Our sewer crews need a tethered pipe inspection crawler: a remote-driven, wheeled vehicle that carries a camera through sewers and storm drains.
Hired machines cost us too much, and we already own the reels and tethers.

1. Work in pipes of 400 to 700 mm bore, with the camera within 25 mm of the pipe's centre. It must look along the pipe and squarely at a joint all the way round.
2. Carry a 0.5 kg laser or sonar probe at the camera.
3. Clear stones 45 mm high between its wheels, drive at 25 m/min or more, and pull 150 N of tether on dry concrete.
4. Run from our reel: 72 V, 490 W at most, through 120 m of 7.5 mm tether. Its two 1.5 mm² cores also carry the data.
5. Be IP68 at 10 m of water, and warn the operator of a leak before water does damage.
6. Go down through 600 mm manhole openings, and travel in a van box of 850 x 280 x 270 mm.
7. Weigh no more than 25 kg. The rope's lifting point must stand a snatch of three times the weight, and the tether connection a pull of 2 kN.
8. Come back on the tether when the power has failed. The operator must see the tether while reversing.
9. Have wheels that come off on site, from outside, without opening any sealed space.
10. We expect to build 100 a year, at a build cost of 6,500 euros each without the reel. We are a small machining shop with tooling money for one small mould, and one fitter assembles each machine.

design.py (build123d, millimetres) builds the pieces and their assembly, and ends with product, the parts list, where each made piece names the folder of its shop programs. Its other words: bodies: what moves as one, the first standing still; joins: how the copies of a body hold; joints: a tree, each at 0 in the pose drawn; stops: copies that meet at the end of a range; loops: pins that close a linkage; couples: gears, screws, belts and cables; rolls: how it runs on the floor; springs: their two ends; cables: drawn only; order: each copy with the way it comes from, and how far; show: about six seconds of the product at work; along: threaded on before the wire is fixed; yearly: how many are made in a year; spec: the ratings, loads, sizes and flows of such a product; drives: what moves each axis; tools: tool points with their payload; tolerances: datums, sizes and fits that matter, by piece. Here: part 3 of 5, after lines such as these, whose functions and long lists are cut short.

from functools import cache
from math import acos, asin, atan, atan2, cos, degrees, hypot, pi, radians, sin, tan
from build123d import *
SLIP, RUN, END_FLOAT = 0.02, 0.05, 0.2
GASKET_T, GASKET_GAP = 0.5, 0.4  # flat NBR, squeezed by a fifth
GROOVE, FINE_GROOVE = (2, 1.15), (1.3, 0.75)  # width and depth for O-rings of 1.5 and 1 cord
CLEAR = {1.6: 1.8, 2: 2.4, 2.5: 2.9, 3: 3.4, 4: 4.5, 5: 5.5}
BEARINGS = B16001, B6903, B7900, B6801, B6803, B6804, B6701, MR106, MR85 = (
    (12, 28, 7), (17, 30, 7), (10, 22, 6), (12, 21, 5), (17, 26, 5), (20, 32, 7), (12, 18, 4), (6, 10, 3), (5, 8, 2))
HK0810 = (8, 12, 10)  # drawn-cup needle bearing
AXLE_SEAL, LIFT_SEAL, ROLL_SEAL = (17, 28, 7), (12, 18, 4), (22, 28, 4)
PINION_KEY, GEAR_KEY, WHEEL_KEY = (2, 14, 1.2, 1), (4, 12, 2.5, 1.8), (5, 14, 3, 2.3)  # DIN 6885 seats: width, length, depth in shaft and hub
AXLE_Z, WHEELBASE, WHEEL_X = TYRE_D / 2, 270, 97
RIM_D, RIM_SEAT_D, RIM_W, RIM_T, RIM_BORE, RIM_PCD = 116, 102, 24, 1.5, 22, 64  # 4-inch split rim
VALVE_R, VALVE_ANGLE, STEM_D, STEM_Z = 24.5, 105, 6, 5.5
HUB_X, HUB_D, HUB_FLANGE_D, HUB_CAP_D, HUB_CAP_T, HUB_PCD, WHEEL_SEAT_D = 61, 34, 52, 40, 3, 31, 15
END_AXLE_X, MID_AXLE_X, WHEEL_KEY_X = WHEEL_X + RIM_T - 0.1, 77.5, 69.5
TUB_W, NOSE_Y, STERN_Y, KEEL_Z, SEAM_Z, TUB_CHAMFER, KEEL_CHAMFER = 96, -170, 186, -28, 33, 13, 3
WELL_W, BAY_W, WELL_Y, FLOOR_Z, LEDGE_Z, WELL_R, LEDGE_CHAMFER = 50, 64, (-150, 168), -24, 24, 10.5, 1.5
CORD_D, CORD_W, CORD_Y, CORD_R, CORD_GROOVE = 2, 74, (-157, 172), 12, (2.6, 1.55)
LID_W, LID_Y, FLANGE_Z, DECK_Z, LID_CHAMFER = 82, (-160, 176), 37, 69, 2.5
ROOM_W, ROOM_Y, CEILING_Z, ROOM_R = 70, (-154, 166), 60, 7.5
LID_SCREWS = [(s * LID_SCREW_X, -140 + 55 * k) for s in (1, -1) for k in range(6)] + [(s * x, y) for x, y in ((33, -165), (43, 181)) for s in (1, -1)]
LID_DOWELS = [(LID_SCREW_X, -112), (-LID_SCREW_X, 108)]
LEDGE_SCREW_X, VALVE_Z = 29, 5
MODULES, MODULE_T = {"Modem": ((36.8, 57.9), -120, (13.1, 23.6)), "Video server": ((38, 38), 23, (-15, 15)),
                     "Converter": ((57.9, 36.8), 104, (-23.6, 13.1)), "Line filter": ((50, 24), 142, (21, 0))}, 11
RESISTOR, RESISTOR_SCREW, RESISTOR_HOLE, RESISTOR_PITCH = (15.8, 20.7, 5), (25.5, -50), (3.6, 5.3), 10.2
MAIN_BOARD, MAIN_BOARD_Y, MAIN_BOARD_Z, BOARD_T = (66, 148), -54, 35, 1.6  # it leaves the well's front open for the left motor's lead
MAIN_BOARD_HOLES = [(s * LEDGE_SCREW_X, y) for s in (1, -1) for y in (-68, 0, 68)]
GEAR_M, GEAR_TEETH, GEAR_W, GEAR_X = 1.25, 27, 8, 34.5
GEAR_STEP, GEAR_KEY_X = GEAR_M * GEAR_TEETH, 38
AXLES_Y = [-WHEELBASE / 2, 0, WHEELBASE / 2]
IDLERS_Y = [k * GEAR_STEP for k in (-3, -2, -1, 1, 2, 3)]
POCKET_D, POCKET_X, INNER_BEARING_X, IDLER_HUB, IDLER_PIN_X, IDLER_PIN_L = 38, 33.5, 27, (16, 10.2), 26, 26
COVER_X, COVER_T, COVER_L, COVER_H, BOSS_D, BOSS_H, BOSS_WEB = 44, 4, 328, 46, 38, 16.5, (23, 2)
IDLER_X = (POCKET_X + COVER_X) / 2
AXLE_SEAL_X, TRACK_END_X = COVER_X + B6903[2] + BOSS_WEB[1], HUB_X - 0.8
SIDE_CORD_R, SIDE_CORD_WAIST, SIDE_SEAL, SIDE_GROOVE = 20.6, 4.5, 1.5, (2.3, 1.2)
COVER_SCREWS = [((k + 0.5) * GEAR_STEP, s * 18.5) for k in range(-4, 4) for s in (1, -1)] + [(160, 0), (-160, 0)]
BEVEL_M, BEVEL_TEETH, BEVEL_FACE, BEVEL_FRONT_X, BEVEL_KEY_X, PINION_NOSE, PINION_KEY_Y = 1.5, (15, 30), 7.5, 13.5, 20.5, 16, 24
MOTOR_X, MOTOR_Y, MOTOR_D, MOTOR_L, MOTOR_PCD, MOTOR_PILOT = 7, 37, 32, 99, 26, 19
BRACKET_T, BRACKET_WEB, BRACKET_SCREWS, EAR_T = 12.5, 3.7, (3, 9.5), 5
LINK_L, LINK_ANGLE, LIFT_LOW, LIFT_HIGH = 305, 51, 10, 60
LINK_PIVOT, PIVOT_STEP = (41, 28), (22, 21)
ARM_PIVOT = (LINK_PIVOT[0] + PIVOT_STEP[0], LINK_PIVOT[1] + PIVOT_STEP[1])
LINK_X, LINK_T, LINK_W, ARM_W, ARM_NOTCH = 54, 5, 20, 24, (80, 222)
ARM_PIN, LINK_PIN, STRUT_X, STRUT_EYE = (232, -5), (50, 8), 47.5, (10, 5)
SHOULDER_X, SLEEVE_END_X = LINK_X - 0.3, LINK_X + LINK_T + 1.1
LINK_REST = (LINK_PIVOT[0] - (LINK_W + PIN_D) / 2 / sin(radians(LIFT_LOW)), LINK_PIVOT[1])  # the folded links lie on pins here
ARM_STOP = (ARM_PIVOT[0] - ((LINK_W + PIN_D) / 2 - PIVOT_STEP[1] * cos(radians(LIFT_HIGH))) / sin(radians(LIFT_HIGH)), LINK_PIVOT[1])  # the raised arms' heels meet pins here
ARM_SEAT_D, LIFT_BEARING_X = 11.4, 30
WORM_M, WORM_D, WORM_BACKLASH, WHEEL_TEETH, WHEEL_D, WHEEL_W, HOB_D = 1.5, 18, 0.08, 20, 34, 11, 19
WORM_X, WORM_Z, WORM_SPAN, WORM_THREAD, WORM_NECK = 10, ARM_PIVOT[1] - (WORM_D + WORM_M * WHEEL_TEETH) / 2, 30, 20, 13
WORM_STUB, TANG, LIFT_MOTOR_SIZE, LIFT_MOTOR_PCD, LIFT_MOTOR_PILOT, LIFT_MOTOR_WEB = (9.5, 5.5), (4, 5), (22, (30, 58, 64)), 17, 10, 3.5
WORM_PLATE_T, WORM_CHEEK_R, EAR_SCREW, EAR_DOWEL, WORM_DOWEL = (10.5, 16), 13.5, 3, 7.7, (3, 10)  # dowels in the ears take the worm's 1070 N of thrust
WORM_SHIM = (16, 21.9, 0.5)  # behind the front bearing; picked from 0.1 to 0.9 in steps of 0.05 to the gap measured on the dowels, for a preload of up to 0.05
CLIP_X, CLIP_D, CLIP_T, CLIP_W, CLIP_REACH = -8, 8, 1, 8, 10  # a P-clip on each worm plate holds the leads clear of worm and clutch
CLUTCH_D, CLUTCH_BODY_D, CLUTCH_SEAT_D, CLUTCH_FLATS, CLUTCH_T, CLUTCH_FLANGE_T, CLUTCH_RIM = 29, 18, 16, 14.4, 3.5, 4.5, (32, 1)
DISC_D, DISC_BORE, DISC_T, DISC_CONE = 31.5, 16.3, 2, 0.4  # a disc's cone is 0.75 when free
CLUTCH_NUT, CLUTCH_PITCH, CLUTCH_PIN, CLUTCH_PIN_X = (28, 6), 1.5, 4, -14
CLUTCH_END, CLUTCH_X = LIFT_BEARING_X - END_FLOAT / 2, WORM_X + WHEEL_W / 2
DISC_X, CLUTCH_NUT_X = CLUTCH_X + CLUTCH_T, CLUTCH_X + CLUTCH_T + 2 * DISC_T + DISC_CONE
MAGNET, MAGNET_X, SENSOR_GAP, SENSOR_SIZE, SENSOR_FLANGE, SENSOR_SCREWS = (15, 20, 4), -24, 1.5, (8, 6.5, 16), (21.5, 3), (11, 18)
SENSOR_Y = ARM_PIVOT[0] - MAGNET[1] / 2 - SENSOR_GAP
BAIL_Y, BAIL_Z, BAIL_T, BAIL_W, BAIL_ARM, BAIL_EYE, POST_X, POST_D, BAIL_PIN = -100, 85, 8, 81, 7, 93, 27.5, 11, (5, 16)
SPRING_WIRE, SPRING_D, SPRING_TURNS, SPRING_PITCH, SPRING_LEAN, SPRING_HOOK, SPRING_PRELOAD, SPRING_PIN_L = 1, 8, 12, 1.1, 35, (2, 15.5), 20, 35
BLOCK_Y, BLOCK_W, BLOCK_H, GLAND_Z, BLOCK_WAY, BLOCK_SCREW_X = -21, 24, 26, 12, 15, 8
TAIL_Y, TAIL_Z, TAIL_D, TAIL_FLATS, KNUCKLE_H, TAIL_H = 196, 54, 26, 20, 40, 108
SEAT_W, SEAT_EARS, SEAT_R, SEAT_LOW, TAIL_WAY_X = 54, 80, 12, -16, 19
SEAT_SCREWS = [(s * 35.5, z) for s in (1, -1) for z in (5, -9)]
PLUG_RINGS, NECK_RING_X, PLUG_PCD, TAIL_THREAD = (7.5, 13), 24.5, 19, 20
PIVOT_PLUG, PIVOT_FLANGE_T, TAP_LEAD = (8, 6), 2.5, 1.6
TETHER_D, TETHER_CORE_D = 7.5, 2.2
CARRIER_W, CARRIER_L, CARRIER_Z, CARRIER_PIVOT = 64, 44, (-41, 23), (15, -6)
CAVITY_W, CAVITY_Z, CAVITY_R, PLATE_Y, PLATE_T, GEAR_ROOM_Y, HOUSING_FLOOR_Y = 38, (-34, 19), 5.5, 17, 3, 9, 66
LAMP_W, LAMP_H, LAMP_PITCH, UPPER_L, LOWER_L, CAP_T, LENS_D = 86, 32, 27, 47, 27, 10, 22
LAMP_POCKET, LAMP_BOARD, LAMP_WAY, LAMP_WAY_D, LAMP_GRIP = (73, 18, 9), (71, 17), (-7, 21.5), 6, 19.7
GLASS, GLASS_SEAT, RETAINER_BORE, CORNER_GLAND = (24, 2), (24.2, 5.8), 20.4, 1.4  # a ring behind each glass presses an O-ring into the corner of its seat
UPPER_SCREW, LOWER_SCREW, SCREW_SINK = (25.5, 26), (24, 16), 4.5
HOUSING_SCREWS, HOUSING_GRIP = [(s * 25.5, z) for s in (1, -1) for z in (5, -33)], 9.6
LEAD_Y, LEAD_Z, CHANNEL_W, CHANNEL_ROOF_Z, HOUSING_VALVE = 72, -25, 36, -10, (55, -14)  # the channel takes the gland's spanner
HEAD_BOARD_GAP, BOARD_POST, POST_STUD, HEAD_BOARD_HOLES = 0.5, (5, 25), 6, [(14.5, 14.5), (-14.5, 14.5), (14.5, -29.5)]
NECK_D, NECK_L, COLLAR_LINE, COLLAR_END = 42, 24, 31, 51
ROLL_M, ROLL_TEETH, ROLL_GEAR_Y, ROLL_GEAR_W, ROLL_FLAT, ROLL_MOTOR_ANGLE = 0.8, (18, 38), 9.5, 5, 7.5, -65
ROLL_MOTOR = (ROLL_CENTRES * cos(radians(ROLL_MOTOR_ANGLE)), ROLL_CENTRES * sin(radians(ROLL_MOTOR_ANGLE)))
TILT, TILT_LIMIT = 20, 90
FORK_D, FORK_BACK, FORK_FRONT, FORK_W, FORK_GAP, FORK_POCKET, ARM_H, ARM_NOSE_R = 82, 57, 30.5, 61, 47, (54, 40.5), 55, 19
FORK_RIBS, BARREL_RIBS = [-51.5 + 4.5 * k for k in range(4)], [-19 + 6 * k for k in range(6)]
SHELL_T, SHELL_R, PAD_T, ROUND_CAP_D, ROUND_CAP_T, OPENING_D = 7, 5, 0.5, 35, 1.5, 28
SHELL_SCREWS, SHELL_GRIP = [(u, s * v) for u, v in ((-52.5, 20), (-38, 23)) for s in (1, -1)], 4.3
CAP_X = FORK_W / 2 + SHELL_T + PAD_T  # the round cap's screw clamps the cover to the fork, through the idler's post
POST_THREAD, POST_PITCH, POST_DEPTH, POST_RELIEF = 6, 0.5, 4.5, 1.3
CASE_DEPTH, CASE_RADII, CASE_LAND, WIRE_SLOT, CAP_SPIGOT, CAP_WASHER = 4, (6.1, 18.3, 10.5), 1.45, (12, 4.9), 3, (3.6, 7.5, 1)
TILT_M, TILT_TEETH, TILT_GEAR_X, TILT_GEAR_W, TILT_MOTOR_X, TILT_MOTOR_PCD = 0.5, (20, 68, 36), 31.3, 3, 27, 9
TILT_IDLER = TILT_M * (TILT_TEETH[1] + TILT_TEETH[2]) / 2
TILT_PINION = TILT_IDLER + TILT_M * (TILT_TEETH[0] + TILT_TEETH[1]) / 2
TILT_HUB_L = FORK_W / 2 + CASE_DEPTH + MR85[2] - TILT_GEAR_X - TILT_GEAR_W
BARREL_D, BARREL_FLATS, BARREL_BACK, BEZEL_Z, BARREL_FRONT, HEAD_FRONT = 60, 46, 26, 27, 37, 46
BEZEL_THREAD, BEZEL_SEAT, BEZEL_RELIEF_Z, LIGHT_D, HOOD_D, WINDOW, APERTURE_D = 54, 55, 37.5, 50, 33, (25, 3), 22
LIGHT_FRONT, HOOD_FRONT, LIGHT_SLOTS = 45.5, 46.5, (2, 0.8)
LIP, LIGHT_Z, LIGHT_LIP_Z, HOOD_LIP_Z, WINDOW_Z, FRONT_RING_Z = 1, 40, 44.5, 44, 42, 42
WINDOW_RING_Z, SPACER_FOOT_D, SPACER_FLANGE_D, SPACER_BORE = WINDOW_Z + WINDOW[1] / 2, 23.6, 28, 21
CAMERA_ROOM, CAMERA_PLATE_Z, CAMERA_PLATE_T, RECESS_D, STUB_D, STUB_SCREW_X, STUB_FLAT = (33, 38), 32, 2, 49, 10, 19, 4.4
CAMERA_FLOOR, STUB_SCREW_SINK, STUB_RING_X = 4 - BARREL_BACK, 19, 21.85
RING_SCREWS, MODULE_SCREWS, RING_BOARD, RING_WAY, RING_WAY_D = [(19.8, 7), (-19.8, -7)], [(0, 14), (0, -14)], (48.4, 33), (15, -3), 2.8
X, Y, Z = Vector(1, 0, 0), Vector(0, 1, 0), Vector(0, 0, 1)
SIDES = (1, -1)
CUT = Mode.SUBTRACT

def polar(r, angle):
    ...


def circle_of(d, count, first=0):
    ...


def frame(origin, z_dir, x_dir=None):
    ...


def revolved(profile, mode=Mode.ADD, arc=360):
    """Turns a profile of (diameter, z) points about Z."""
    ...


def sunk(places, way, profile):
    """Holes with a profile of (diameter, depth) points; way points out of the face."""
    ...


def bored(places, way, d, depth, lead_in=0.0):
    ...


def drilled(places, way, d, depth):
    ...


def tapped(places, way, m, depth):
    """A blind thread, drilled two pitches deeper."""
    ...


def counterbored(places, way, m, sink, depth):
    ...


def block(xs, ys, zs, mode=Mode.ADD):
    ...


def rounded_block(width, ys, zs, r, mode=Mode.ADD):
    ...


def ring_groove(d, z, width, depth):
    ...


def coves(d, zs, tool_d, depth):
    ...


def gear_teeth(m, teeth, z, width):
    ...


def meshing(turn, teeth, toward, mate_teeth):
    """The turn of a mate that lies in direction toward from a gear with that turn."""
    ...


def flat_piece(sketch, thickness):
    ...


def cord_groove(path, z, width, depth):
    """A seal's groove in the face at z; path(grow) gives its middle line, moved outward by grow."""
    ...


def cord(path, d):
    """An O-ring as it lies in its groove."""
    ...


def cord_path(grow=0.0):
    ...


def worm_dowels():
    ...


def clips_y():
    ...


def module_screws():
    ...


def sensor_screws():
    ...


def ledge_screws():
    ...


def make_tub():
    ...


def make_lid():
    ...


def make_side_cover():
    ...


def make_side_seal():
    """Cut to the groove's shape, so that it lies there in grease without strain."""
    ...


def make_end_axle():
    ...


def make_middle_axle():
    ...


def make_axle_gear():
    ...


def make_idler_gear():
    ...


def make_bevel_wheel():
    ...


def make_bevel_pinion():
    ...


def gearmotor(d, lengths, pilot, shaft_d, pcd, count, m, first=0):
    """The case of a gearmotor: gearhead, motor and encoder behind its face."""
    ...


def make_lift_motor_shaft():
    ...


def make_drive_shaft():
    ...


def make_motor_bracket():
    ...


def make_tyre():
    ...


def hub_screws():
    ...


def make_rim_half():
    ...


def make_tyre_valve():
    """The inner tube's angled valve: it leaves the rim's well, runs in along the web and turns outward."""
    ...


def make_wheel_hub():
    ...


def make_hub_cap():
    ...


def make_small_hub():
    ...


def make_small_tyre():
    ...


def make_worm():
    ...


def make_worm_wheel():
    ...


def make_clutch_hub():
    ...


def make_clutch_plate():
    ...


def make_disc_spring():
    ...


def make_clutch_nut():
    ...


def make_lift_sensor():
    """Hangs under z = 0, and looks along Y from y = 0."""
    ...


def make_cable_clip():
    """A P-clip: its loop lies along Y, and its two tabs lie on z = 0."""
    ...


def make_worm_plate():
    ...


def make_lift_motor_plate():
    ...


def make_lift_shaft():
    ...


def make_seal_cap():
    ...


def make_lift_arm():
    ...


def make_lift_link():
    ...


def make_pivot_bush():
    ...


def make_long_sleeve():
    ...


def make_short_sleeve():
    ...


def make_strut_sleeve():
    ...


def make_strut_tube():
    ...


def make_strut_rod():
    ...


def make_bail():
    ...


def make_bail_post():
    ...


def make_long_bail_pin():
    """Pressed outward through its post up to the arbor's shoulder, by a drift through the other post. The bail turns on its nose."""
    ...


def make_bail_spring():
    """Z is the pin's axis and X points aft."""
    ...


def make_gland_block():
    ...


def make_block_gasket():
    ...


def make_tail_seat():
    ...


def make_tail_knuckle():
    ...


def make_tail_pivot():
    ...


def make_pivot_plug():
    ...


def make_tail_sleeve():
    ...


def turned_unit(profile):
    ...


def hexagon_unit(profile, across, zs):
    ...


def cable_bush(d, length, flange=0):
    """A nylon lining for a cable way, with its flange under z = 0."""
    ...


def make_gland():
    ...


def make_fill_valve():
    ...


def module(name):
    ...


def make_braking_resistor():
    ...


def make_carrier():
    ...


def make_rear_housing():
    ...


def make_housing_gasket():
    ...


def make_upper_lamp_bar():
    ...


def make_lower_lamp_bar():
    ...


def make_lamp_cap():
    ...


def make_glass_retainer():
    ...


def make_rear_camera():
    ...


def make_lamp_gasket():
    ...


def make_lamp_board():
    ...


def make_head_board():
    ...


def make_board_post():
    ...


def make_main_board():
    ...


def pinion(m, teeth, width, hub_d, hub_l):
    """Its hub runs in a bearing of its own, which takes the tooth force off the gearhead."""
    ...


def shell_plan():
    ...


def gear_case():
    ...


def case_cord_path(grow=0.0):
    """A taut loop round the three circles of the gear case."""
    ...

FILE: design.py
def make_fork_cover():
    with BuildPart() as p:
        extrude(shell_plan(), SHELL_T, dir=Z)
        fillet([e for e in p.edges().group_by(Axis.Z)[-1] if e.center().X > 1 - FORK_BACK], SHELL_R)
        with BuildSketch(Plane.XY.offset(SHELL_T)):
            big, small = ROUND_CAP_D / 2, 10
            lean = degrees(acos((big - small) / TILT_IDLER))
            with BuildLine():
                far = lambda a: Vector(*polar(big, a)) - X * TILT_IDLER
                ThreePointArc(far(lean), far(180), far(-lean))
                ThreePointArc(polar(small, -lean), (small, 0), polar(small, lean))
                for s in SIDES:
                    Line(far(s * lean), polar(small, s * lean))
            make_face()
        extrude(amount=PAD_T)
        extrude(gear_case(), CASE_DEPTH, mode=CUT)
        with BuildSketch():
            with Locations((-TILT_IDLER / 2, 0)):
                SlotCenterToCenter(TILT_IDLER, WIRE_SLOT[0])
        extrude(amount=WIRE_SLOT[1], mode=CUT)
        sunk([(-TILT_PINION, 0, CASE_DEPTH)], -Z, [(MR85[1] + SLIP, 0), (MR85[1] + SLIP, MR85[2]), (MR85[1] - 1.2, MR85[2]), (MR85[1] - 1.2, MR85[2] + 0.2)])
        cord_groove(case_cord_path, 0, *FINE_GROOVE)
        bored([(-TILT_IDLER, 0, SHELL_T + PAD_T)], Z, OPENING_D, SHELL_T + PAD_T, 0.3)
        counterbored([(u, v, SHELL_T) for u, v in SHELL_SCREWS], Z, 2.5, SHELL_T - SHELL_GRIP, SHELL_T)
    return p.part


def cap_pin_holes():
    return circle_of(22, 2, -10)


def make_round_cap():
    spigot = OPENING_D - 0.1
    with BuildPart() as p:
        revolved([(CLEAR[3], -CAP_SPIGOT), (spigot - 0.4, -CAP_SPIGOT), (spigot, 0.2 - CAP_SPIGOT), (spigot, 0), (ROUND_CAP_D, 0), (ROUND_CAP_D, ROUND_CAP_T - 0.3), (ROUND_CAP_D - 0.6, ROUND_CAP_T),
                  (CLEAR[3], ROUND_CAP_T)])
        ring_groove(spigot, -CAP_SPIGOT / 2, *GROOVE)
        bored([(0, 0, ROUND_CAP_T)], Z, CAP_WASHER[1] + 0.2, CAP_WASHER[2])
        drilled([(x, y, ROUND_CAP_T) for x, y in cap_pin_holes()], Z, 2.5, 1.5)
    return p.part


def make_idler_post():
    """Screwed into the fork as a stud; it ends short of the round cap, which so bears on the cover."""
    pin, collar, top, relief = 6 - RUN, TILT_GEAR_X - 0.1 - FORK_W / 2, CAP_X - CAP_SPIGOT - END_FLOAT - FORK_W / 2, POST_THREAD - 0.8
    with BuildPart() as p:
        revolved([(0, -POST_DEPTH), (relief, -POST_DEPTH), (POST_THREAD, 0.4 - POST_DEPTH), (POST_THREAD, -POST_RELIEF), (relief, -POST_RELIEF), (relief, 0), (9, 0), (9, collar), (pin, collar), (pin, top - 0.3),
                  (pin - 0.6, top), (0, top)])
        tapped([(0, 0, top)], Z, 3, 4.5)
    return p.part


def make_tilt_idler():
    hub = CAP_X - CAP_SPIGOT - TILT_GEAR_X - 0.1
    with BuildPart() as p:
        gear_teeth(TILT_M, TILT_TEETH[1], 0, TILT_GEAR_W)
        Cylinder(5, hub, align=(Align.CENTER, Align.CENTER, Align.MIN))
        bored([(0, 0, 0)], -Z, 6, hub, 0.3)
    return p.part


def make_tilt_pinion():
    return pinion(TILT_M, TILT_TEETH[0], TILT_GEAR_W, MR85[0], TILT_HUB_L)


def stub_axle(geared):
    inner, shoulder, face = CAMERA_ROOM[0] / 2 + 0.3, BARREL_FLATS / 2, FORK_W / 2
    end = TILT_GEAR_X + TILT_GEAR_W if geared else face + 1.2
    spigot, journal = STUB_D - 0.03, B6701[0]
    with BuildPart() as p:
        revolved([(6, inner), (spigot - 0.6, inner), (spigot, inner + 0.3), (spigot, shoulder), (journal - 0.6, shoulder), (journal, shoulder + 0.5), (journal, face), (14, face), (14, end), (6, end)])
        if geared:
            gear_teeth(TILT_M, TILT_TEETH[2], TILT_GEAR_X, TILT_GEAR_W)
            bored([(0, 0, end)], Z, 6, end - inner)
        block((STUB_FLAT, STUB_D), (-STUB_D, STUB_D), (inner, STUB_SCREW_X + 1.6), CUT)
        ring_groove(spigot, STUB_RING_X, *FINE_GROOVE)
    return p.part


def make_tilt_axle():
    return stub_axle(True)


def make_wire_axle():
    return stub_axle(False)


def barrel_blank():
    seat = BEZEL_SEAT - RUN
    with BuildPart() as p:
        revolved([(0, -BARREL_BACK), (BARREL_D - 2, -BARREL_BACK), (BARREL_D, 1 - BARREL_BACK), (BARREL_D, 18), (BARREL_D - 3, BEZEL_Z - 3), (BARREL_D - 3, BEZEL_Z), (seat, BEZEL_Z), (seat, BEZEL_Z + 4.2),
                  (BEZEL_THREAD - 1.5, BEZEL_Z + 4.2), (BEZEL_THREAD - 1.5, BEZEL_Z + 6.2), (BEZEL_THREAD, BEZEL_Z + 6.2), (BEZEL_THREAD, BARREL_FRONT - 0.7), (BEZEL_THREAD - 1.4, BARREL_FRONT),
                  (0, BARREL_FRONT)])
        ring_groove(seat, BEZEL_Z + 2.1, *GROOVE)
        coves(BARREL_D, BARREL_RIBS, 5, 1.2)
    return p.part


def make_barrel():
    with BuildPart() as p:
        add(barrel_blank())
        bored([(0, 0, BARREL_FRONT)], Z, RECESS_D, BARREL_FRONT - CAMERA_PLATE_Z)
        rounded_block(CAMERA_ROOM[0], (-CAMERA_ROOM[1] / 2, CAMERA_ROOM[1] / 2), (CAMERA_FLOOR, CAMERA_PLATE_Z), 10.5, CUT)
        for s in SIDES:
            block((s * BARREL_FLATS / 2, s * BARREL_D), (-BARREL_D, BARREL_D), (-BARREL_D, BEZEL_Z - 1), CUT)
            bored([(s * BARREL_FLATS / 2, 0, 0)], X * s, STUB_D, BARREL_FLATS / 2, 0.3)
        # the axles' set screws go in from the sealed side
        sunk([(s * STUB_SCREW_X, 0, CAMERA_PLATE_Z) for s in SIDES], Z, [(3.3, 0), (3.3, STUB_SCREW_SINK), (3, STUB_SCREW_SINK + 0.1), (3, CAMERA_PLATE_Z)])
        tapped([(x, y, CAMERA_PLATE_Z) for x, y in RING_SCREWS], Z, 2, 5.2)
    return p.part


def make_bezel():
    z, relief, seat = BEZEL_Z, BEZEL_RELIEF_Z, LIGHT_D + 2 * LIP
    return turned_unit([(BEZEL_SEAT + 0.8, z), (BARREL_D - 1, z), (BARREL_D, z + 0.5), (BARREL_D, LIGHT_Z + 0.5), (seat + 3, HEAD_FRONT), (LIGHT_D, HEAD_FRONT), (LIGHT_D, LIGHT_LIP_Z), (seat, LIGHT_LIP_Z),
                        (seat, relief + 3), (seat + 1, relief + 2), (BEZEL_THREAD + 0.4, relief + 2), (BEZEL_THREAD + 0.4, relief), (BEZEL_THREAD, relief), (BEZEL_THREAD, z + 5),
                        (BEZEL_SEAT, z + 5), (BEZEL_SEAT, z + 0.7)])


def light_ring_blank():
    body, seat = LIGHT_D + 2 * LIP - RUN, HOOD_D + 2 * LIP
    foot, shoulder = BARREL_FRONT + RUN, LIGHT_LIP_Z - RUN
    with BuildPart() as p:
        revolved([(RECESS_D, foot), (body, foot), (body, shoulder - 0.3), (body - 0.6, shoulder), (LIGHT_D - 0.1, shoulder), (LIGHT_D - 0.1, LIGHT_FRONT), (HOOD_D, LIGHT_FRONT), (HOOD_D, HOOD_LIP_Z),
                  (seat, HOOD_LIP_Z), (seat, LIGHT_Z + 0.8), (seat + 0.8, LIGHT_Z), (RECESS_D, LIGHT_Z)])
        ring_groove(body, FRONT_RING_Z, *FINE_GROOVE)
    return p.part


def make_light_ring():
    with BuildPart() as p:
        add(light_ring_blank())
        with Locations((0, 0, LIGHT_FRONT)):
            for angle in (45, -45):
                Box(BARREL_D, LIGHT_SLOTS[0], 2 * LIGHT_SLOTS[1], rotation=(0, 0, angle), mode=CUT)
    return p.part


def make_lens_hood():
    body, nose, seat, shoulder, lip = HOOD_D + 2 * LIP - RUN, HOOD_D - 0.1, WINDOW[0] + RUN, HOOD_LIP_Z - RUN, WINDOW_Z + WINDOW[1]
    root, (near, far) = seat + 2 * FINE_GROOVE[1], (WINDOW_RING_Z - s * FINE_GROOVE[0] / 2 for s in SIDES)
    with BuildPart() as p:
        revolved([(seat + 0.6, LIGHT_Z), (body, LIGHT_Z), (body, shoulder - 0.3), (body - 0.6, shoulder), (nose, shoulder), (nose, HOOD_FRONT - 0.3), (nose - 0.6, HOOD_FRONT), (APERTURE_D + 2, HOOD_FRONT),
                  (APERTURE_D, HOOD_FRONT - 1), (APERTURE_D, lip), (seat, lip), (seat, far), (root, far), (root, near), (seat, near), (seat, LIGHT_Z + 0.3)])
        ring_groove(body, FRONT_RING_Z, *FINE_GROOVE)
    return p.part


def make_window_spacer():
    """Stands on the camera plate under hood and window, and screens the lens from the ring's light."""
    foot, top, nose = CAMERA_PLATE_Z + CAMERA_PLATE_T, WINDOW_Z - RUN, WINDOW[0] - RUN
    return turned_unit([(SPACER_BORE, foot), (SPACER_FOOT_D, foot), (SPACER_FOOT_D, LIGHT_Z - 2), (SPACER_FLANGE_D, LIGHT_Z - 2), (SPACER_FLANGE_D, LIGHT_Z), (nose, LIGHT_Z), (nose, top - 0.3),
                        (nose - 0.6, top), (SPACER_BORE, top)])


def make_camera_plate():
    with BuildSketch() as plan:
        Circle(RECESS_D / 2 - 0.2)
        Circle(10.3, mode=CUT)
        with Locations(*RING_SCREWS, *MODULE_SCREWS):
            Circle(CLEAR[2] / 2, mode=CUT)
        with Locations(RING_WAY):
            Circle(RING_WAY_D / 2, mode=CUT)
    return flat_piece(plan.sketch, CAMERA_PLATE_T)


def make_ring_board():
    with BuildSketch() as plan:
        Circle(RING_BOARD[0] / 2)
        Circle(RING_BOARD[1] / 2, mode=CUT)
        with Locations(*RING_SCREWS):
            Circle(1.1, mode=CUT)
    return flat_piece(plan.sketch, BOARD_T)


def make_zoom_module():
    with BuildPart() as p:
        Box(27, 33, 48, align=(Align.CENTER, Align.CENTER, Align.MAX))
        chamfer(p.edges().filter_by(Axis.Z), 3.5)
        revolved([(0, 0), (20, 0), (20, 9), (17, 9), (0, 8)])
        bored([(x, y, 0) for x, y in MODULE_SCREWS], Z, 2, 4)
    return p.part


# ---------------------------------------------------------------- standard parts

CAP_HEADS = {1.6: (3, 1.5), 2: (3.8, 1.5), 2.5: (4.5, 2), 3: (5.5, 2.5), 4: (7, 3), 5: (8.5, 4)}
BUTTON_HEADS = {3: (5.7, 2), 4: (7.6, 2.5), 5: (9.5, 3), 6: (10.5, 4), 8: (14, 5)}


@cache
def screw(standard, m, length):
    shank = [(0, -length), (0.76 * m, -length), (m, 0.12 * m - length), (m, 0)]
    if standard == "ISO4762":
        (d, key), top = CAP_HEADS[m], m
        head = [(d, 0), (d, 0.9 * top), (d - 0.16 * m, top)]
    elif standard == "ISO7380":
        (d, key), top = BUTTON_HEADS[m], 0.55 * m
        head = [(d, 0), (d, 0.15 * top), (0.9 * d, 0.4 * top), (0.7 * d, 0.75 * top), (0.42 * d, top)]
    else:
        key, top, head = m / 2, 0, []
    with BuildPart() as p:
        revolved(shank + head + [(0, top)])
        with BuildSketch(Plane.XY.offset(top)):
            RegularPolygon(key / 2, 6, major_radius=False)
        extrude(amount=-0.55 * (top or m), mode=CUT)
    return p.part


def ring(bore, d, t):
    return turned_unit([(bore, 0), (d, 0), (d, t), (bore, t)])


def disc(d, t):
    return ring(0, d, t)


def inner_ring(bore, d, w):
    land = bore + 0.32 * (d - bore)
    return turned_unit([(bore + 0.6, 0), (land, 0), (land, w), (bore + 0.6, w), (bore, w - 0.3), (bore, 0.3)])


def outer_ring(bore, d, w):
    shield, land = bore + 0.32 * (d - bore) + 0.1, d - 0.32 * (d - bore)
    return turned_unit([(shield, 0.3), (land, 0.3), (land, 0), (d - 0.6, 0), (d, 0.3), (d, w - 0.3), (d - 0.6, w), (land, w), (land, w - 0.3), (shield, w - 0.3)])


def lip_seal(bore, d, w):
    """Two lips on a middle web, each open to its own side."""
    lip = [(bore - 0.1, 1), (bore + 1, 0.3), (bore + 2.4, 0.6), (bore + 2.4, w / 2 - 0.5), (d - 2, w / 2 - 0.5), (d - 2, 0), (d - 0.8, 0), (d, 0.4)]
    return turned_unit([(bore + 1, w / 2), *lip, *[(at, w - z) for at, z in lip[::-1]]])


def o_ring(bore, cord):
    with BuildPart() as p:
        Torus((bore + cord) / 2, cord / 2)
    return p.part


def parallel_key(width, length, *depths):
    with BuildPart() as p:
        with BuildSketch(Plane((0, 0, 0), x_dir=Z, z_dir=X)):
            SlotOverall(length, width)
        extrude(amount=width)
    return p.part


def square_key(width, length, *depths):
    """A square-ended key, which bears along the whole straight part of its seat."""
    with BuildPart() as p:
        Box(width, width, length - width, align=(Align.MIN, Align.CENTER, Align.CENTER))
    return p.part


def circlip(groove, d):
    with BuildPart() as p:
        revolved([(groove, 0), (d, 0), (d, 1), (groove, 1)])
        block((0, d), (-1, 1), (0, 1), CUT)
    return p.part


def dowel(d, length):
    return turned_unit([(0, 0), (0.8 * d, 0), (d, 0.1 * d), (d, length - 0.1 * d), (0.8 * d, length), (0, length)])


def make_lock_nut():
    return hexagon_unit([(5, 0), (7.5, 0), (7.5, 5.2), (6.4, 6.2), (5, 6.2)], 8, (0, 4.7))


# ---------------------------------------------------------------- places

BODY = Pos(0, 0, AXLE_Z)
ALONG = Vector(0, *polar(1, 180 - LINK_ANGLE))  # up the links
ACROSS = Vector(0, *polar(1, 90 - LINK_ANGLE))
LINK_FOOT, ARM_FOOT = (Vector(0, y, z + AXLE_Z) for y, z in (LINK_PIVOT, ARM_PIVOT))
LINK_TOP, ARM_TOP = LINK_FOOT + ALONG * LINK_L, ARM_FOOT + ALONG * LINK_L
STRUT_TOP, STRUT_FOOT = ARM_FOOT + ALONG * ARM_PIN[0] + ACROSS * ARM_PIN[1], LINK_FOOT + ALONG * LINK_PIN[0] + ACROSS * LINK_PIN[1]
STRUT_WAY = (STRUT_FOOT - STRUT_TOP).normalized()
CARRIER = Pos(LINK_TOP - Vector(0, *CARRIER_PIVOT))
ROLL = CARRIER * Plane.XZ.location  # Z looks forward, Y up
HEAD_BOARD = CARRIER * frame((0, PLATE_Y + BOARD_POST[1], 0), Y, -X)
FORK = ROLL * Pos(0, 0, COLLAR_END + FORK_BACK)
CAMERA = FORK * Rot(TILT, 0, 0)
UPPER_LAMP, LOWER_LAMP = ROLL * Pos(0, CARRIER_Z[1] + LAMP_H / 2, 0), ROLL * Pos(0, CARRIER_Z[0] - LAMP_H / 2, 0)
LIFT_SHAFT = frame(ARM_FOOT, X, ALONG)
WORM = BODY * frame((WORM_X, ARM_PIVOT[0], WORM_Z), Y, Z) * Rot(0, 0, (90 + LINK_ANGLE) * WHEEL_TEETH)
LIFT_MOTOR = BODY * frame((WORM_X, ARM_PIVOT[0] + WORM_SPAN / 2 + WORM_PLATE_T[1], WORM_Z), -Y, X)
TAIL = BODY * Pos(0, TAIL_Y, TAIL_Z)
BLOCK = BODY * Pos(0, BLOCK_Y, DECK_Z + GASKET_GAP)
BAIL_REST = (BLOCK_Y - BAIL_Y, DECK_Z + GASKET_GAP + BLOCK_H - BAIL_Z)
BAIL_ANGLE = degrees(atan2(BAIL_REST[1], BAIL_REST[0]) + asin(BAIL_T / 2 / hypot(*BAIL_REST)))
BAIL_STOP = (BAIL_Y - LID_Y[0] - LID_CHAMFER, BAIL_Z - DECK_Z)
BAIL_SWING = 180 + degrees(atan2(BAIL_STOP[1], BAIL_STOP[0]) - asin(BAIL_T / 2 / hypot(*BAIL_STOP))) - BAIL_ANGLE
BAIL_SPRING = BODY * frame((POST_X - POST_D / 2 - SPRING_WIRE - SPRING_TURNS * SPRING_PITCH, BAIL_Y, BAIL_Z), X, Y)
GASKET_SINK = (GASKET_T - GASKET_GAP) / 2
WHEEL_TURNS = {(-1, AXLES_Y[2]): 10 * 360 / GEAR_TEETH}
FLIP = Rot(180, 0, 0)
TILT_GEAR_TURN = -TILT

TILT_IDLER_TURN = meshing(TILT_GEAR_TURN, TILT_TEETH[2], 180, TILT_TEETH[1])
TILT_PINION_TURN = meshing(TILT_IDLER_TURN, TILT_TEETH[1], 180, TILT_TEETH[0])
ROLL_PINION_TURN = meshing(0, ROLL_TEETH[1], ROLL_MOTOR_ANGLE, ROLL_TEETH[0])


def half_turn(s):
    """The right drive is the left one, turned about the body's upright axis."""
    return BODY * Rot(0, 0, 90 - 90 * s)


def outboard(s, y, x, z=0):
    return BODY * frame((s * x, y, z), X * s, Y * s)


def on_axle(s, y, x):
    return outboard(s, y, x) * Rot(0, 0, WHEEL_TURNS.get((s, y), 0))


def drive_motor(s):
    return half_turn(s) * frame((MOTOR_X, -MOTOR_Y, 0), Y, Z)


def beside(point, s, x):
    return frame(point + X * (s * x), X * s)


def on_fork(s, x, u=0, v=0):
    return FORK * frame((s * x, 0, 0), X * s, Z) * Pos(u, v, 0)


def on_tail(s):
    return TAIL * frame((0, 0, 0), X * s, Y)


def flat_link(foot, s):
    return frame(foot + X * (s * (LINK_X + LINK_T / 2) + LINK_T / 2), -X, ALONG)


AXLES = [(s, y) for s in SIDES for y in AXLES_Y]
WHEELS = [(s, y) for s, y in AXLES if y]
IDLERS = [(s, y) for s in SIDES for y in IDLERS_Y]
PIVOTS = [(s, p) for s in SIDES for p in (ARM_TOP, LINK_TOP, LINK_FOOT)]
STRUT_PINS = [(s, p) for s in SIDES for p in (STRUT_TOP, STRUT_FOOT)]
LAMP_BARS = (UPPER_LAMP, LOWER_LAMP)
TUB_PINS = [(s, Vector(0, y, z + AXLE_Z)) for y, z in (LINK_PIVOT, LINK_REST, ARM_STOP) for s in SIDES]
IN_GROOVE, IN_FINE_GROOVE = GROOVE[1] / 2, FINE_GROOVE[1] / 2

if __name__ == "__main__":
    side_cover, side_seal, end_axle, middle_axle = make_side_cover(), make_side_seal(), make_end_axle(), make_middle_axle()
    axle_gear, idler_gear, bevel_wheel, bevel_pinion, motor_bracket = make_axle_gear(), make_idler_gear(), make_bevel_wheel(), make_bevel_pinion(), make_motor_bracket()
    tyre, rim_half, tyre_valve, wheel_hub, small_hub, small_tyre = make_tyre(), make_rim_half(), make_tyre_valve(), make_wheel_hub(), make_small_hub(), make_small_tyre()
    seal_cap, lift_arm, lift_link, pivot_bush = make_seal_cap(), make_lift_arm(), make_lift_link(), make_pivot_bush()
    long_sleeve, short_sleeve, strut_sleeve, strut_tube, strut_rod = make_long_sleeve(), make_short_sleeve(), make_strut_sleeve(), make_strut_tube(), make_strut_rod()
    bail_post, tail_pivot, gland, fill_valve, lock_nut = make_bail_post(), make_tail_pivot(), make_gland(), make_fill_valve(), make_lock_nut()
    lamp_cap, lamp_gasket, lamp_board, glass_retainer = make_lamp_cap(), make_lamp_gasket(), make_lamp_board(), make_glass_retainer()
    fork_cover, fork_seal, round_cap, cap_washer, idler_post = make_fork_cover(), cord(case_cord_path(), 1), make_round_cap(), ring(*CAP_WASHER), make_idler_post()
    inner, outer = ({b: make(*b) for b in BEARINGS} for make in (inner_ring, outer_ring))
    axle_seal, lift_seal, disc_spring, cable_clip, way_bush = lip_seal(*AXLE_SEAL), lip_seal(*LIFT_SEAL), make_disc_spring(), make_cable_clip(), cable_bush(6, TAIL_Y - ROOM_Y[1] - 7, 1)
    pinion_key, gear_key, wheel_key = parallel_key(*PINION_KEY), square_key(*GEAR_KEY), parallel_key(*WHEEL_KEY)
    drive_case, drive_shaft = gearmotor(MOTOR_D, (36, 92, MOTOR_L), MOTOR_PILOT, 8, MOTOR_PCD, 4, 3, 45), make_drive_shaft()
    idler_pin, lid_dowel, worm_dowel, bevel_clip = dowel(HK0810[0], IDLER_PIN_L), dowel(4, 10), dowel(*WORM_DOWEL), circlip(11.5, 15.5)
    needle_bearing, pivot_plug = ring(HK0810[0] + 0.04, *HK0810[1:]), make_pivot_plug()
    hub_cap, small_washer, arm_washer, strut_washer, pinion_washer = make_hub_cap(), ring(6.4, 18, 1.6), ring(5.3, 15, 1.2), ring(4.3, 9, 0.8), ring(3.2, 9, 0.8)
    main_spacer, board_post = ring(3.2, 5.5, MAIN_BOARD_Z - LEDGE_Z), make_board_post()
    small_ring, lamp_ring, seat_ring, plug_ring, tilt_ring, sleeve_ring, cap_ring = (o_ring(bore, 1.5) for bore in (5, 6, 7, 9.5, 11.5, 18.5, 25.5))
    stub_ring, glass_ring = o_ring(8.5, 1), o_ring(22.5, 1)
    lamp_glass, window, glass_z = disc(*GLASS), disc(*WINDOW), GLASS_SEAT[1] - GLASS[1]
    collimator = turned_unit([(6, 0), (8, 0), (20, 9.5), (20, 11), (0, 11), (0, 3), (6, 3)])
    cap_screw, button_screw, set_screw = (lambda m, length, standard=standard: screw(standard, m, length) for standard in ("ISO4762", "ISO7380", "ISO4026"))
    roll_motor = ROLL * Pos(*ROLL_MOTOR, -PLATE_Y - PLATE_T)
    roll_plate = ROLL * Pos(0, 0, -PLATE_Y - PLATE_T)
    tilt_motor = on_fork(-1, TILT_MOTOR_X, -TILT_PINION)
    bevels = [half_turn(s) * frame((MOTOR_X, 0, 0), -Y, X) for s in SIDES]
    assembly = Compound(children=[
        BODY * make_tub(),  # Tub-1
        BODY * make_lid(),  # Lid-1
        BODY * Pos(0, 0, SEAM_Z - CORD_GROOVE[1] / 2) * cord(cord_path(), CORD_D),  # Lid seal-1
        *[BODY * Pos(x, y, SEAM_Z - 6) * lid_dowel for x, y in LID_DOWELS],  # Lid dowel
        *[BODY * Pos(x, y, FLANGE_Z) * cap_screw(3, 10) for x, y in LID_SCREWS],  # Lid screw
        *[outboard(s, 0, COVER_X) * side_cover for s in SIDES],  # Side cover
        *[outboard(s, 0, COVER_X - (SIDE_SEAL - SIDE_GROOVE[1]) / 2) * side_seal for s in SIDES],  # Side seal
        *[outboard(s, y, COVER_X + COVER_T, z) * button_screw(4, 10) for s in SIDES for y, z in COVER_SCREWS],  # Cover screw
        *[on_axle(s, y, 0) * end_axle for s, y in WHEELS],  # End axle
        *[on_axle(s, 0, 0) * middle_axle for s in SIDES],  # Middle axle
        *[on_axle(s, y, GEAR_X) * axle_gear for s, y in AXLES],  # Axle gear
        *[on_axle(s, y, GEAR_KEY_X) * Pos(B16001[0] / 2 - GEAR_KEY[2], 0, 0) * gear_key for s, y in AXLES],  # Gear key
        *[outboard(s, y, INNER_BEARING_X) * inner[B16001] for s, y in AXLES],  # Tub bearing inner
        *[outboard(s, y, INNER_BEARING_X) * outer[B16001] for s, y in AXLES],  # Tub bearing outer
        *[outboard(s, y, COVER_X) * inner[B6903] for s, y in AXLES],  # Cover bearing inner
        *[outboard(s, y, COVER_X) * outer[B6903] for s, y in AXLES],  # Cover bearing outer
        *[outboard(s, y, AXLE_SEAL_X) * axle_seal for s, y in AXLES],  # Axle seal
        *[outboard(s, y, GEAR_X) * idler_gear for s, y in IDLERS],  # Idler gear
        *[outboard(s, y, IDLER_X - HK0810[2] / 2) * needle_bearing for s, y in IDLERS],  # Idler bearing
        *[outboard(s, y, IDLER_PIN_X) * idler_pin for s, y in IDLERS],  # Idler pin
        *[outboard(s, 0, MOTOR_X) * bevel_wheel for s in SIDES],  # Bevel wheel
        *[outboard(s, 0, BEVEL_KEY_X) * Pos(B16001[0] / 2 - GEAR_KEY[2], 0, 0) * gear_key for s in SIDES],  # Bevel key
        *[outboard(s, 0, BEVEL_FRONT_X - 1) * Rot(0, 0, 90) * bevel_clip for s in SIDES],  # Bevel circlip
        *[place * bevel_pinion for place in bevels],  # Bevel pinion
        *[place * Pos(4 - PINION_KEY[2], 0, PINION_KEY_Y) * pinion_key for place in bevels],  # Pinion key
        *[place * Pos(0, 0, PINION_NOSE) * FLIP * pinion_washer for place in bevels],  # Pinion washer
        *[place * Pos(0, 0, PINION_NOSE - 0.8) * FLIP * button_screw(3, 6) for place in bevels],  # Pinion screw
        *[place * Pos(0, 0, MOTOR_Y - BRACKET_T) * inner[B6804] for place in bevels],  # Pinion bearing inner
        *[place * Pos(0, 0, MOTOR_Y - BRACKET_T) * outer[B6804] for place in bevels],  # Pinion bearing outer
        *[drive_motor(s) * drive_case for s in SIDES],  # Drive motor
        *[drive_motor(s) * Rot(0, 0, 90) * drive_shaft for s in SIDES],  # Drive motor shaft
        *[half_turn(s) * Plane.XZ.offset(MOTOR_Y - BRACKET_T).location * motor_bracket for s in SIDES],  # Motor bracket
        *[drive_motor(s) * Pos(x, y, BRACKET_WEB) * button_screw(3, 8) for s in SIDES for x, y in circle_of(MOTOR_PCD, 4, 45)],  # Drive motor screw
        *[BODY * Pos(x, y, LEDGE_Z + EAR_T) * cap_screw(3, 12) for x, y in ledge_screws()],  # Ledge screw
        *[on_axle(s, y, WHEEL_KEY_X) * Pos(WHEEL_SEAT_D / 2 - WHEEL_KEY[2], 0, 0) * wheel_key for s, y in AXLES],  # Wheel key
        *[on_axle(s, y, HUB_X) * wheel_hub for s, y in WHEELS],  # Wheel hub
        *[on_axle(s, y, WHEEL_X) * tyre for s, y in WHEELS],  # Tyre
        *[on_axle(s, y, WHEEL_X) * rim_half for s, y in WHEELS],  # Outer rim
        *[on_axle(s, y, WHEEL_X) * FLIP * rim_half for s, y in WHEELS],  # Inner rim
        *[on_axle(s, y, WHEEL_X) * Rot(0, 0, VALVE_ANGLE) * tyre_valve for s, y in WHEELS],  # Tyre valve
        *[on_axle(s, y, WHEEL_X - RIM_T) * Pos(u, v, 0) * FLIP * cap_screw(5, 10) for s, y in WHEELS for u, v in circle_of(RIM_PCD, 4, 45)],  # Rim bolt
        *[on_axle(s, y, WHEEL_X + RIM_T) * Pos(u, v, 0) * lock_nut for s, y in WHEELS for u, v in circle_of(RIM_PCD, 4, 45)],  # Rim nut
        *[on_axle(s, y, WHEEL_X + RIM_T) * hub_cap for s, y in WHEELS],  # Hub cap
        *[on_axle(s, y, WHEEL_X + RIM_T + HUB_CAP_T) * Pos(u, v, 0) * button_screw(4, 12) for s, y in WHEELS for u, v in hub_screws()],  # Hub screw
        *[on_axle(s, y, WHEEL_X + RIM_T + HUB_CAP_T) * button_screw(8, 16) for s, y in WHEELS],  # Wheel screw
        *[on_axle(s, 0, HUB_X) * small_hub for s in SIDES],  # Small hub
        *[on_axle(s, 0, HUB_X) * small_tyre for s in SIDES],  # Small tyre
        *[on_axle(s, 0, MID_AXLE_X) * small_washer for s in SIDES],  # Small washer
        *[on_axle(s, 0, MID_AXLE_X + 1.6) * button_screw(6, 12) for s in SIDES],  # Small wheel screw
        BODY * Pos(0, MAIN_BOARD_Y, MAIN_BOARD_Z) * make_main_board(),  # Main board-1
        *[BODY * Pos(x, y + MAIN_BOARD_Y, LEDGE_Z) * main_spacer for x, y in MAIN_BOARD_HOLES],  # Main board spacer
        *[BODY * Pos(x, y + MAIN_BOARD_Y, MAIN_BOARD_Z + BOARD_T) * cap_screw(3, 20) for x, y in MAIN_BOARD_HOLES],  # Main board screw
        BODY * Pos(0, MODULES["Modem"][1], CEILING_Z) * module("Modem"),  # Modem-1
        BODY * Pos(0, MODULES["Video server"][1], CEILING_Z) * module("Video server"),  # Video server-1
        BODY * Pos(0, MODULES["Converter"][1], CEILING_Z) * module("Converter"),  # Converter-1
        BODY * Pos(0, MODULES["Line filter"][1], CEILING_Z) * module("Line filter"),  # Line filter-1
        *[BODY * Pos(x, y, CEILING_Z - MODULE_T) * FLIP * cap_screw(3, 16) for x, y in module_screws()],  # Module screw
        BODY * Pos(*RESISTOR_SCREW, CEILING_Z) * make_braking_resistor(),  # Braking resistor-1
        BODY * Pos(*RESISTOR_SCREW, CEILING_Z - RESISTOR[2]) * FLIP * cap_screw(3, 10),  # Resistor screw-1
        BODY * frame((0, STERN_Y, VALVE_Z), Y) * fill_valve,  # Fill valve-1
        CARRIER * frame((CARRIER_W / 2, *HOUSING_VALVE), X) * fill_valve,  # Fill valve-2
        WORM * make_worm(),  # Worm-1
        *[WORM * Pos(0, 0, z) * inner[B7900] for z in (-WORM_SPAN / 2 - B7900[2], WORM_SPAN / 2)],  # Worm bearing inner
        *[WORM * Pos(0, 0, z) * outer[B7900] for z in (-WORM_SPAN / 2 - B7900[2], WORM_SPAN / 2)],  # Worm bearing outer
        WORM * Pos(0, 0, -WORM_SPAN / 2 - B7900[2]) * FLIP * ring(*WORM_SHIM),  # Worm shim-1
        BODY * Plane.XZ.offset(WORM_SPAN / 2 - ARM_PIVOT[0]).location * make_worm_plate(),  # Worm plate-1
        BODY * Plane.XZ.offset(-ARM_PIVOT[0] - WORM_SPAN / 2 - WORM_PLATE_T[1]).location * make_lift_motor_plate(),  # Lift motor plate-1
        *[BODY * Pos(x, y, LEDGE_Z + EAR_T - WORM_DOWEL[1]) * worm_dowel for x, y in worm_dowels()],  # Worm dowel
        *[BODY * Pos(CLIP_X, y, LEDGE_Z + EAR_T) * cable_clip for y in clips_y()],  # Cable clip
        *[BODY * Pos(CLIP_X - CLIP_REACH, y, LEDGE_Z + EAR_T + 2 * CLIP_T) * cap_screw(3, 8) for y in clips_y()],  # Clip screw
        LIFT_MOTOR * gearmotor(*LIFT_MOTOR_SIZE, LIFT_MOTOR_PILOT, 6, LIFT_MOTOR_PCD, 3, 2, 90),  # Lift motor-1
        WORM * Pos(0, 0, WORM_SPAN / 2 + WORM_PLATE_T[1]) * FLIP * make_lift_motor_shaft(),  # Lift motor shaft-1
        *[LIFT_MOTOR * Pos(x, y, LIFT_MOTOR_WEB) * cap_screw(2, 6) for x, y in circle_of(LIFT_MOTOR_PCD, 3, 90)],  # Lift motor screw
        LIFT_SHAFT * make_lift_shaft(),  # Lift shaft-1
        LIFT_SHAFT * make_clutch_hub(),  # Clutch hub-1
        LIFT_SHAFT * frame((-CLUTCH_BODY_D / 2, 0, CLUTCH_PIN_X), X) * ring(CLUTCH_PIN - 1.6, CLUTCH_PIN, CLUTCH_BODY_D),  # Clutch pin-1
        LIFT_SHAFT * Pos(0, 0, WORM_X) * make_worm_wheel(),  # Worm wheel-1
        LIFT_SHAFT * Pos(0, 0, CLUTCH_X) * make_clutch_plate(),  # Clutch plate-1
        *[LIFT_SHAFT * Pos(0, 0, x) * FLIP * disc_spring for x in (CLUTCH_NUT_X - DISC_T, CLUTCH_NUT_X)],  # Disc spring
        LIFT_SHAFT * Pos(0, 0, CLUTCH_NUT_X) * make_clutch_nut(),  # Clutch nut-1
        LIFT_SHAFT * Pos(0, 0, MAGNET_X - MAGNET[2] / 2) * ring(*MAGNET),  # Lift magnet-1
        BODY * Pos(MAGNET_X, SENSOR_Y, CEILING_Z) * make_lift_sensor(),  # Lift sensor-1
        *[BODY * Pos(x, y, CEILING_Z - SENSOR_FLANGE[1]) * FLIP * cap_screw(3, 8) for x, y in sensor_screws()],  # Sensor screw
        *[beside(ARM_FOOT, s, LIFT_BEARING_X) * inner[B6801] for s in SIDES],  # Lift bearing inner
        *[beside(ARM_FOOT, s, LIFT_BEARING_X) * outer[B6801] for s in SIDES],  # Lift bearing outer
        *[beside(ARM_FOOT, s, LIFT_BEARING_X + B6801[2]) * seal_cap for s in SIDES],  # Seal cap
        *[beside(ARM_FOOT, s, (LIFT_BEARING_X + B6801[2] + LID_W / 2) / 2) * sleeve_ring for s in SIDES],  # Seal cap O ring
        *[beside(ARM_FOOT, s, LINK_X - 1 - LIFT_SEAL[2]) * lift_seal for s in SIDES],  # Lift seal
        *[flat_link(ARM_FOOT, s) * lift_arm for s in SIDES],  # Lift arm
        *[flat_link(LINK_FOOT, s) * lift_link for s in SIDES],  # Lift link
        *[beside(ARM_FOOT, s, LINK_X + LINK_T) * arm_washer for s in SIDES],  # Arm washer
        *[beside(ARM_FOOT, s, LINK_X + LINK_T + 1.2) * button_screw(5, 12) for s in SIDES],  # Arm screw
        *[beside(p, s, LINK_X) * pivot_bush for s, p in PIVOTS],  # Pivot bush
        *[beside(p, s, CARRIER_W / 2) * long_sleeve for s in SIDES for p in (ARM_TOP, LINK_TOP)],  # Long sleeve
        *[beside(p, s, SLEEVE_END_X) * button_screw(5, 35) for s in SIDES for p in (ARM_TOP, LINK_TOP)],  # Top pivot screw
        *[beside(p, s, TUB_W / 2) * short_sleeve for s, p in TUB_PINS],  # Short sleeve
        *[beside(p, s, SLEEVE_END_X) * button_screw(5, 20) for s, p in TUB_PINS],  # Short sleeve screw
        *[frame(STRUT_TOP + X * (s * STRUT_X), STRUT_WAY, X) * strut_tube for s in SIDES],  # Gas spring tube
        *[frame(STRUT_FOOT + X * (s * STRUT_X), -STRUT_WAY, X) * strut_rod for s in SIDES],  # Gas spring rod
        *[beside(p, s, LINK_X) * FLIP * strut_sleeve for s, p in STRUT_PINS],  # Strut sleeve
        *[beside(p, s, STRUT_X - STRUT_EYE[1] / 2 - 0.1) * FLIP * strut_washer for s, p in STRUT_PINS],  # Strut washer
        *[beside(p, s, STRUT_X - STRUT_EYE[1] / 2 - 0.9) * FLIP * button_screw(4, 14) for s, p in STRUT_PINS],  # Strut screw
        BODY * Pos(0, BAIL_Y, BAIL_Z) * Rot(BAIL_ANGLE, 0, 0) * make_bail(),  # Bail-1
        *[BODY * Pos(s * POST_X, BAIL_Y, DECK_Z) * bail_post for s in SIDES],  # Bail post
        *[BODY * Pos(s * POST_X, BAIL_Y, DECK_Z - IN_GROOVE) * small_ring for s in SIDES],  # Post O ring
        *[BODY * Pos(s * POST_X, BAIL_Y, CEILING_Z) * FLIP * cap_screw(4, 16) for s in SIDES],  # Post screw
        outboard(-1, BAIL_Y, BAIL_W / 2 - BAIL_PIN[1], BAIL_Z) * dowel(*BAIL_PIN),  # Bail pin-1
        outboard(1, BAIL_Y, BAIL_W / 2 - SPRING_PIN_L, BAIL_Z) * make_long_bail_pin(),  # Long bail pin-1
        BAIL_SPRING * make_bail_spring(),  # Bail spring-1
        BLOCK * make_gland_block(),  # Gland block-1
        BLOCK * Pos(0, 0, GASKET_SINK - GASKET_T) * make_block_gasket(),  # Block gasket-1
        *[BODY * Pos(s * BLOCK_SCREW_X, BLOCK_Y + BLOCK_WAY, CEILING_Z) * FLIP * cap_screw(3, 16) for s in SIDES],  # Block screw
        BODY * Pos(0, BLOCK_Y + BLOCK_WAY, CEILING_Z) * cable_bush(9, 15, 0.5),  # Lead bush-1
        BLOCK * frame((0, 0, GLAND_Z), -Y, X) * gland,  # Gland-1
        CARRIER * frame((0, LEAD_Y, LEAD_Z), Y, X) * gland,  # Gland-2
        TAIL * make_tail_seat(),  # Tail seat-1
        *[BODY * frame((s * TAIL_WAY_X, LID_Y[1] + IN_GROOVE, TAIL_Z), Y) * seat_ring for s in SIDES],  # Seat O ring
        *[BODY * frame((s * TAIL_WAY_X, ROOM_Y[1], TAIL_Z), Y) * way_bush for s in SIDES],  # Core bush
        *[TAIL * frame((x, -TAIL_D / 2, z), Y) * cap_screw(4, 14) for x, z in SEAT_SCREWS],  # Seat screw
        TAIL * make_tail_knuckle(),  # Tail knuckle-1
        TAIL * Pos(0, 0, 6) * cable_bush(9, 10),  # Knuckle bush-1
        *[on_tail(s) * tail_pivot for s in SIDES],  # Tail pivot
        *[on_tail(s) * Pos(0, 0, z) * plug_ring for s in SIDES for z in PLUG_RINGS],  # Pivot O ring
        *[on_tail(s) * Pos(0, 0, NECK_RING_X) * tilt_ring for s in SIDES],  # Pivot neck O ring
        *[on_tail(s) * Pos(0, 0, SEAT_W / 2 + PIVOT_FLANGE_T) * pivot_plug for s in SIDES],  # Pivot plug
        *[on_tail(s) * Pos(x, y, SEAT_W / 2 + PIVOT_FLANGE_T) * cap_screw(2, 6) for s in SIDES for x, y in circle_of(PLUG_PCD, 3)],  # Tail pivot screw
        TAIL * make_tail_sleeve(),  # Tail sleeve-1
        TAIL * Pos(0, 0, KNUCKLE_H - 1) * sleeve_ring,  # Sleeve O ring-1
        TAIL * turned_unit([(0, 16), (11.9, 16), (11.9, 30), (0, 30)]),  # Tether socket-1
        TAIL * turned_unit([(0, 30), (12.8, 30), (12.8, KNUCKLE_H + 29.5), (11.8, KNUCKLE_H + 30), (0, KNUCKLE_H + 30)]),  # Tether plug-1
        TAIL * Pos(0, 0, TAIL_H) * turned_unit([(TETHER_D, -14), (14, -14), (14.3, -13), (14.3, 0), (15, 0), (10, 8), (TETHER_D, 8)]),  # Tether bush-1
        CARRIER * make_carrier(),  # Carrier-1
        CARRIER * make_rear_housing(),  # Rear housing-1
        ROLL * Pos(0, 0, GASKET_SINK - GASKET_T - CARRIER_L) * make_housing_gasket(),  # Housing gasket-1
        *[CARRIER * frame((x, CARRIER_L + GASKET_GAP + HOUSING_GRIP, z), Y) * cap_screw(3, 16) for x, z in HOUSING_SCREWS],  # Housing screw
        UPPER_LAMP * Pos(LAMP_WAY[0], 0, -UPPER_L) * FLIP * make_rear_camera(),  # Rear camera-1
        HEAD_BOARD * make_head_board(),  # Head board-1
        *[HEAD_BOARD * Pos(x, y, -BOARD_POST[1]) * board_post for x, y in HEAD_BOARD_HOLES],  # Head board spacer
        *[HEAD_BOARD * Pos(x, y, BOARD_T) * cap_screw(2.5, 6) for x, y in HEAD_BOARD_HOLES],  # Head board screw
        UPPER_LAMP * make_upper_lamp_bar(),  # Upper lamp bar-1
        LOWER_LAMP * make_lower_lamp_bar(),  # Lower lamp bar-1
        *[CARRIER * Pos(s * UPPER_SCREW[0], UPPER_SCREW[1], CARRIER_Z[0] + SCREW_SINK) * FLIP * cap_screw(4, 70) for s in SIDES],  # Upper bar screw
        *[CARRIER * Pos(s * LOWER_SCREW[0], LOWER_SCREW[1], CARRIER_Z[0] - LAMP_H + SCREW_SINK) * FLIP * cap_screw(4, 35) for s in SIDES],  # Lower bar screw
        *[CARRIER * Pos(*LAMP_WAY, z) * lamp_ring for z in (CARRIER_Z[1] - IN_GROOVE, CARRIER_Z[0] + IN_GROOVE)],  # Lamp O ring
        *[bar * lamp_cap for bar in LAMP_BARS],  # Lamp cap
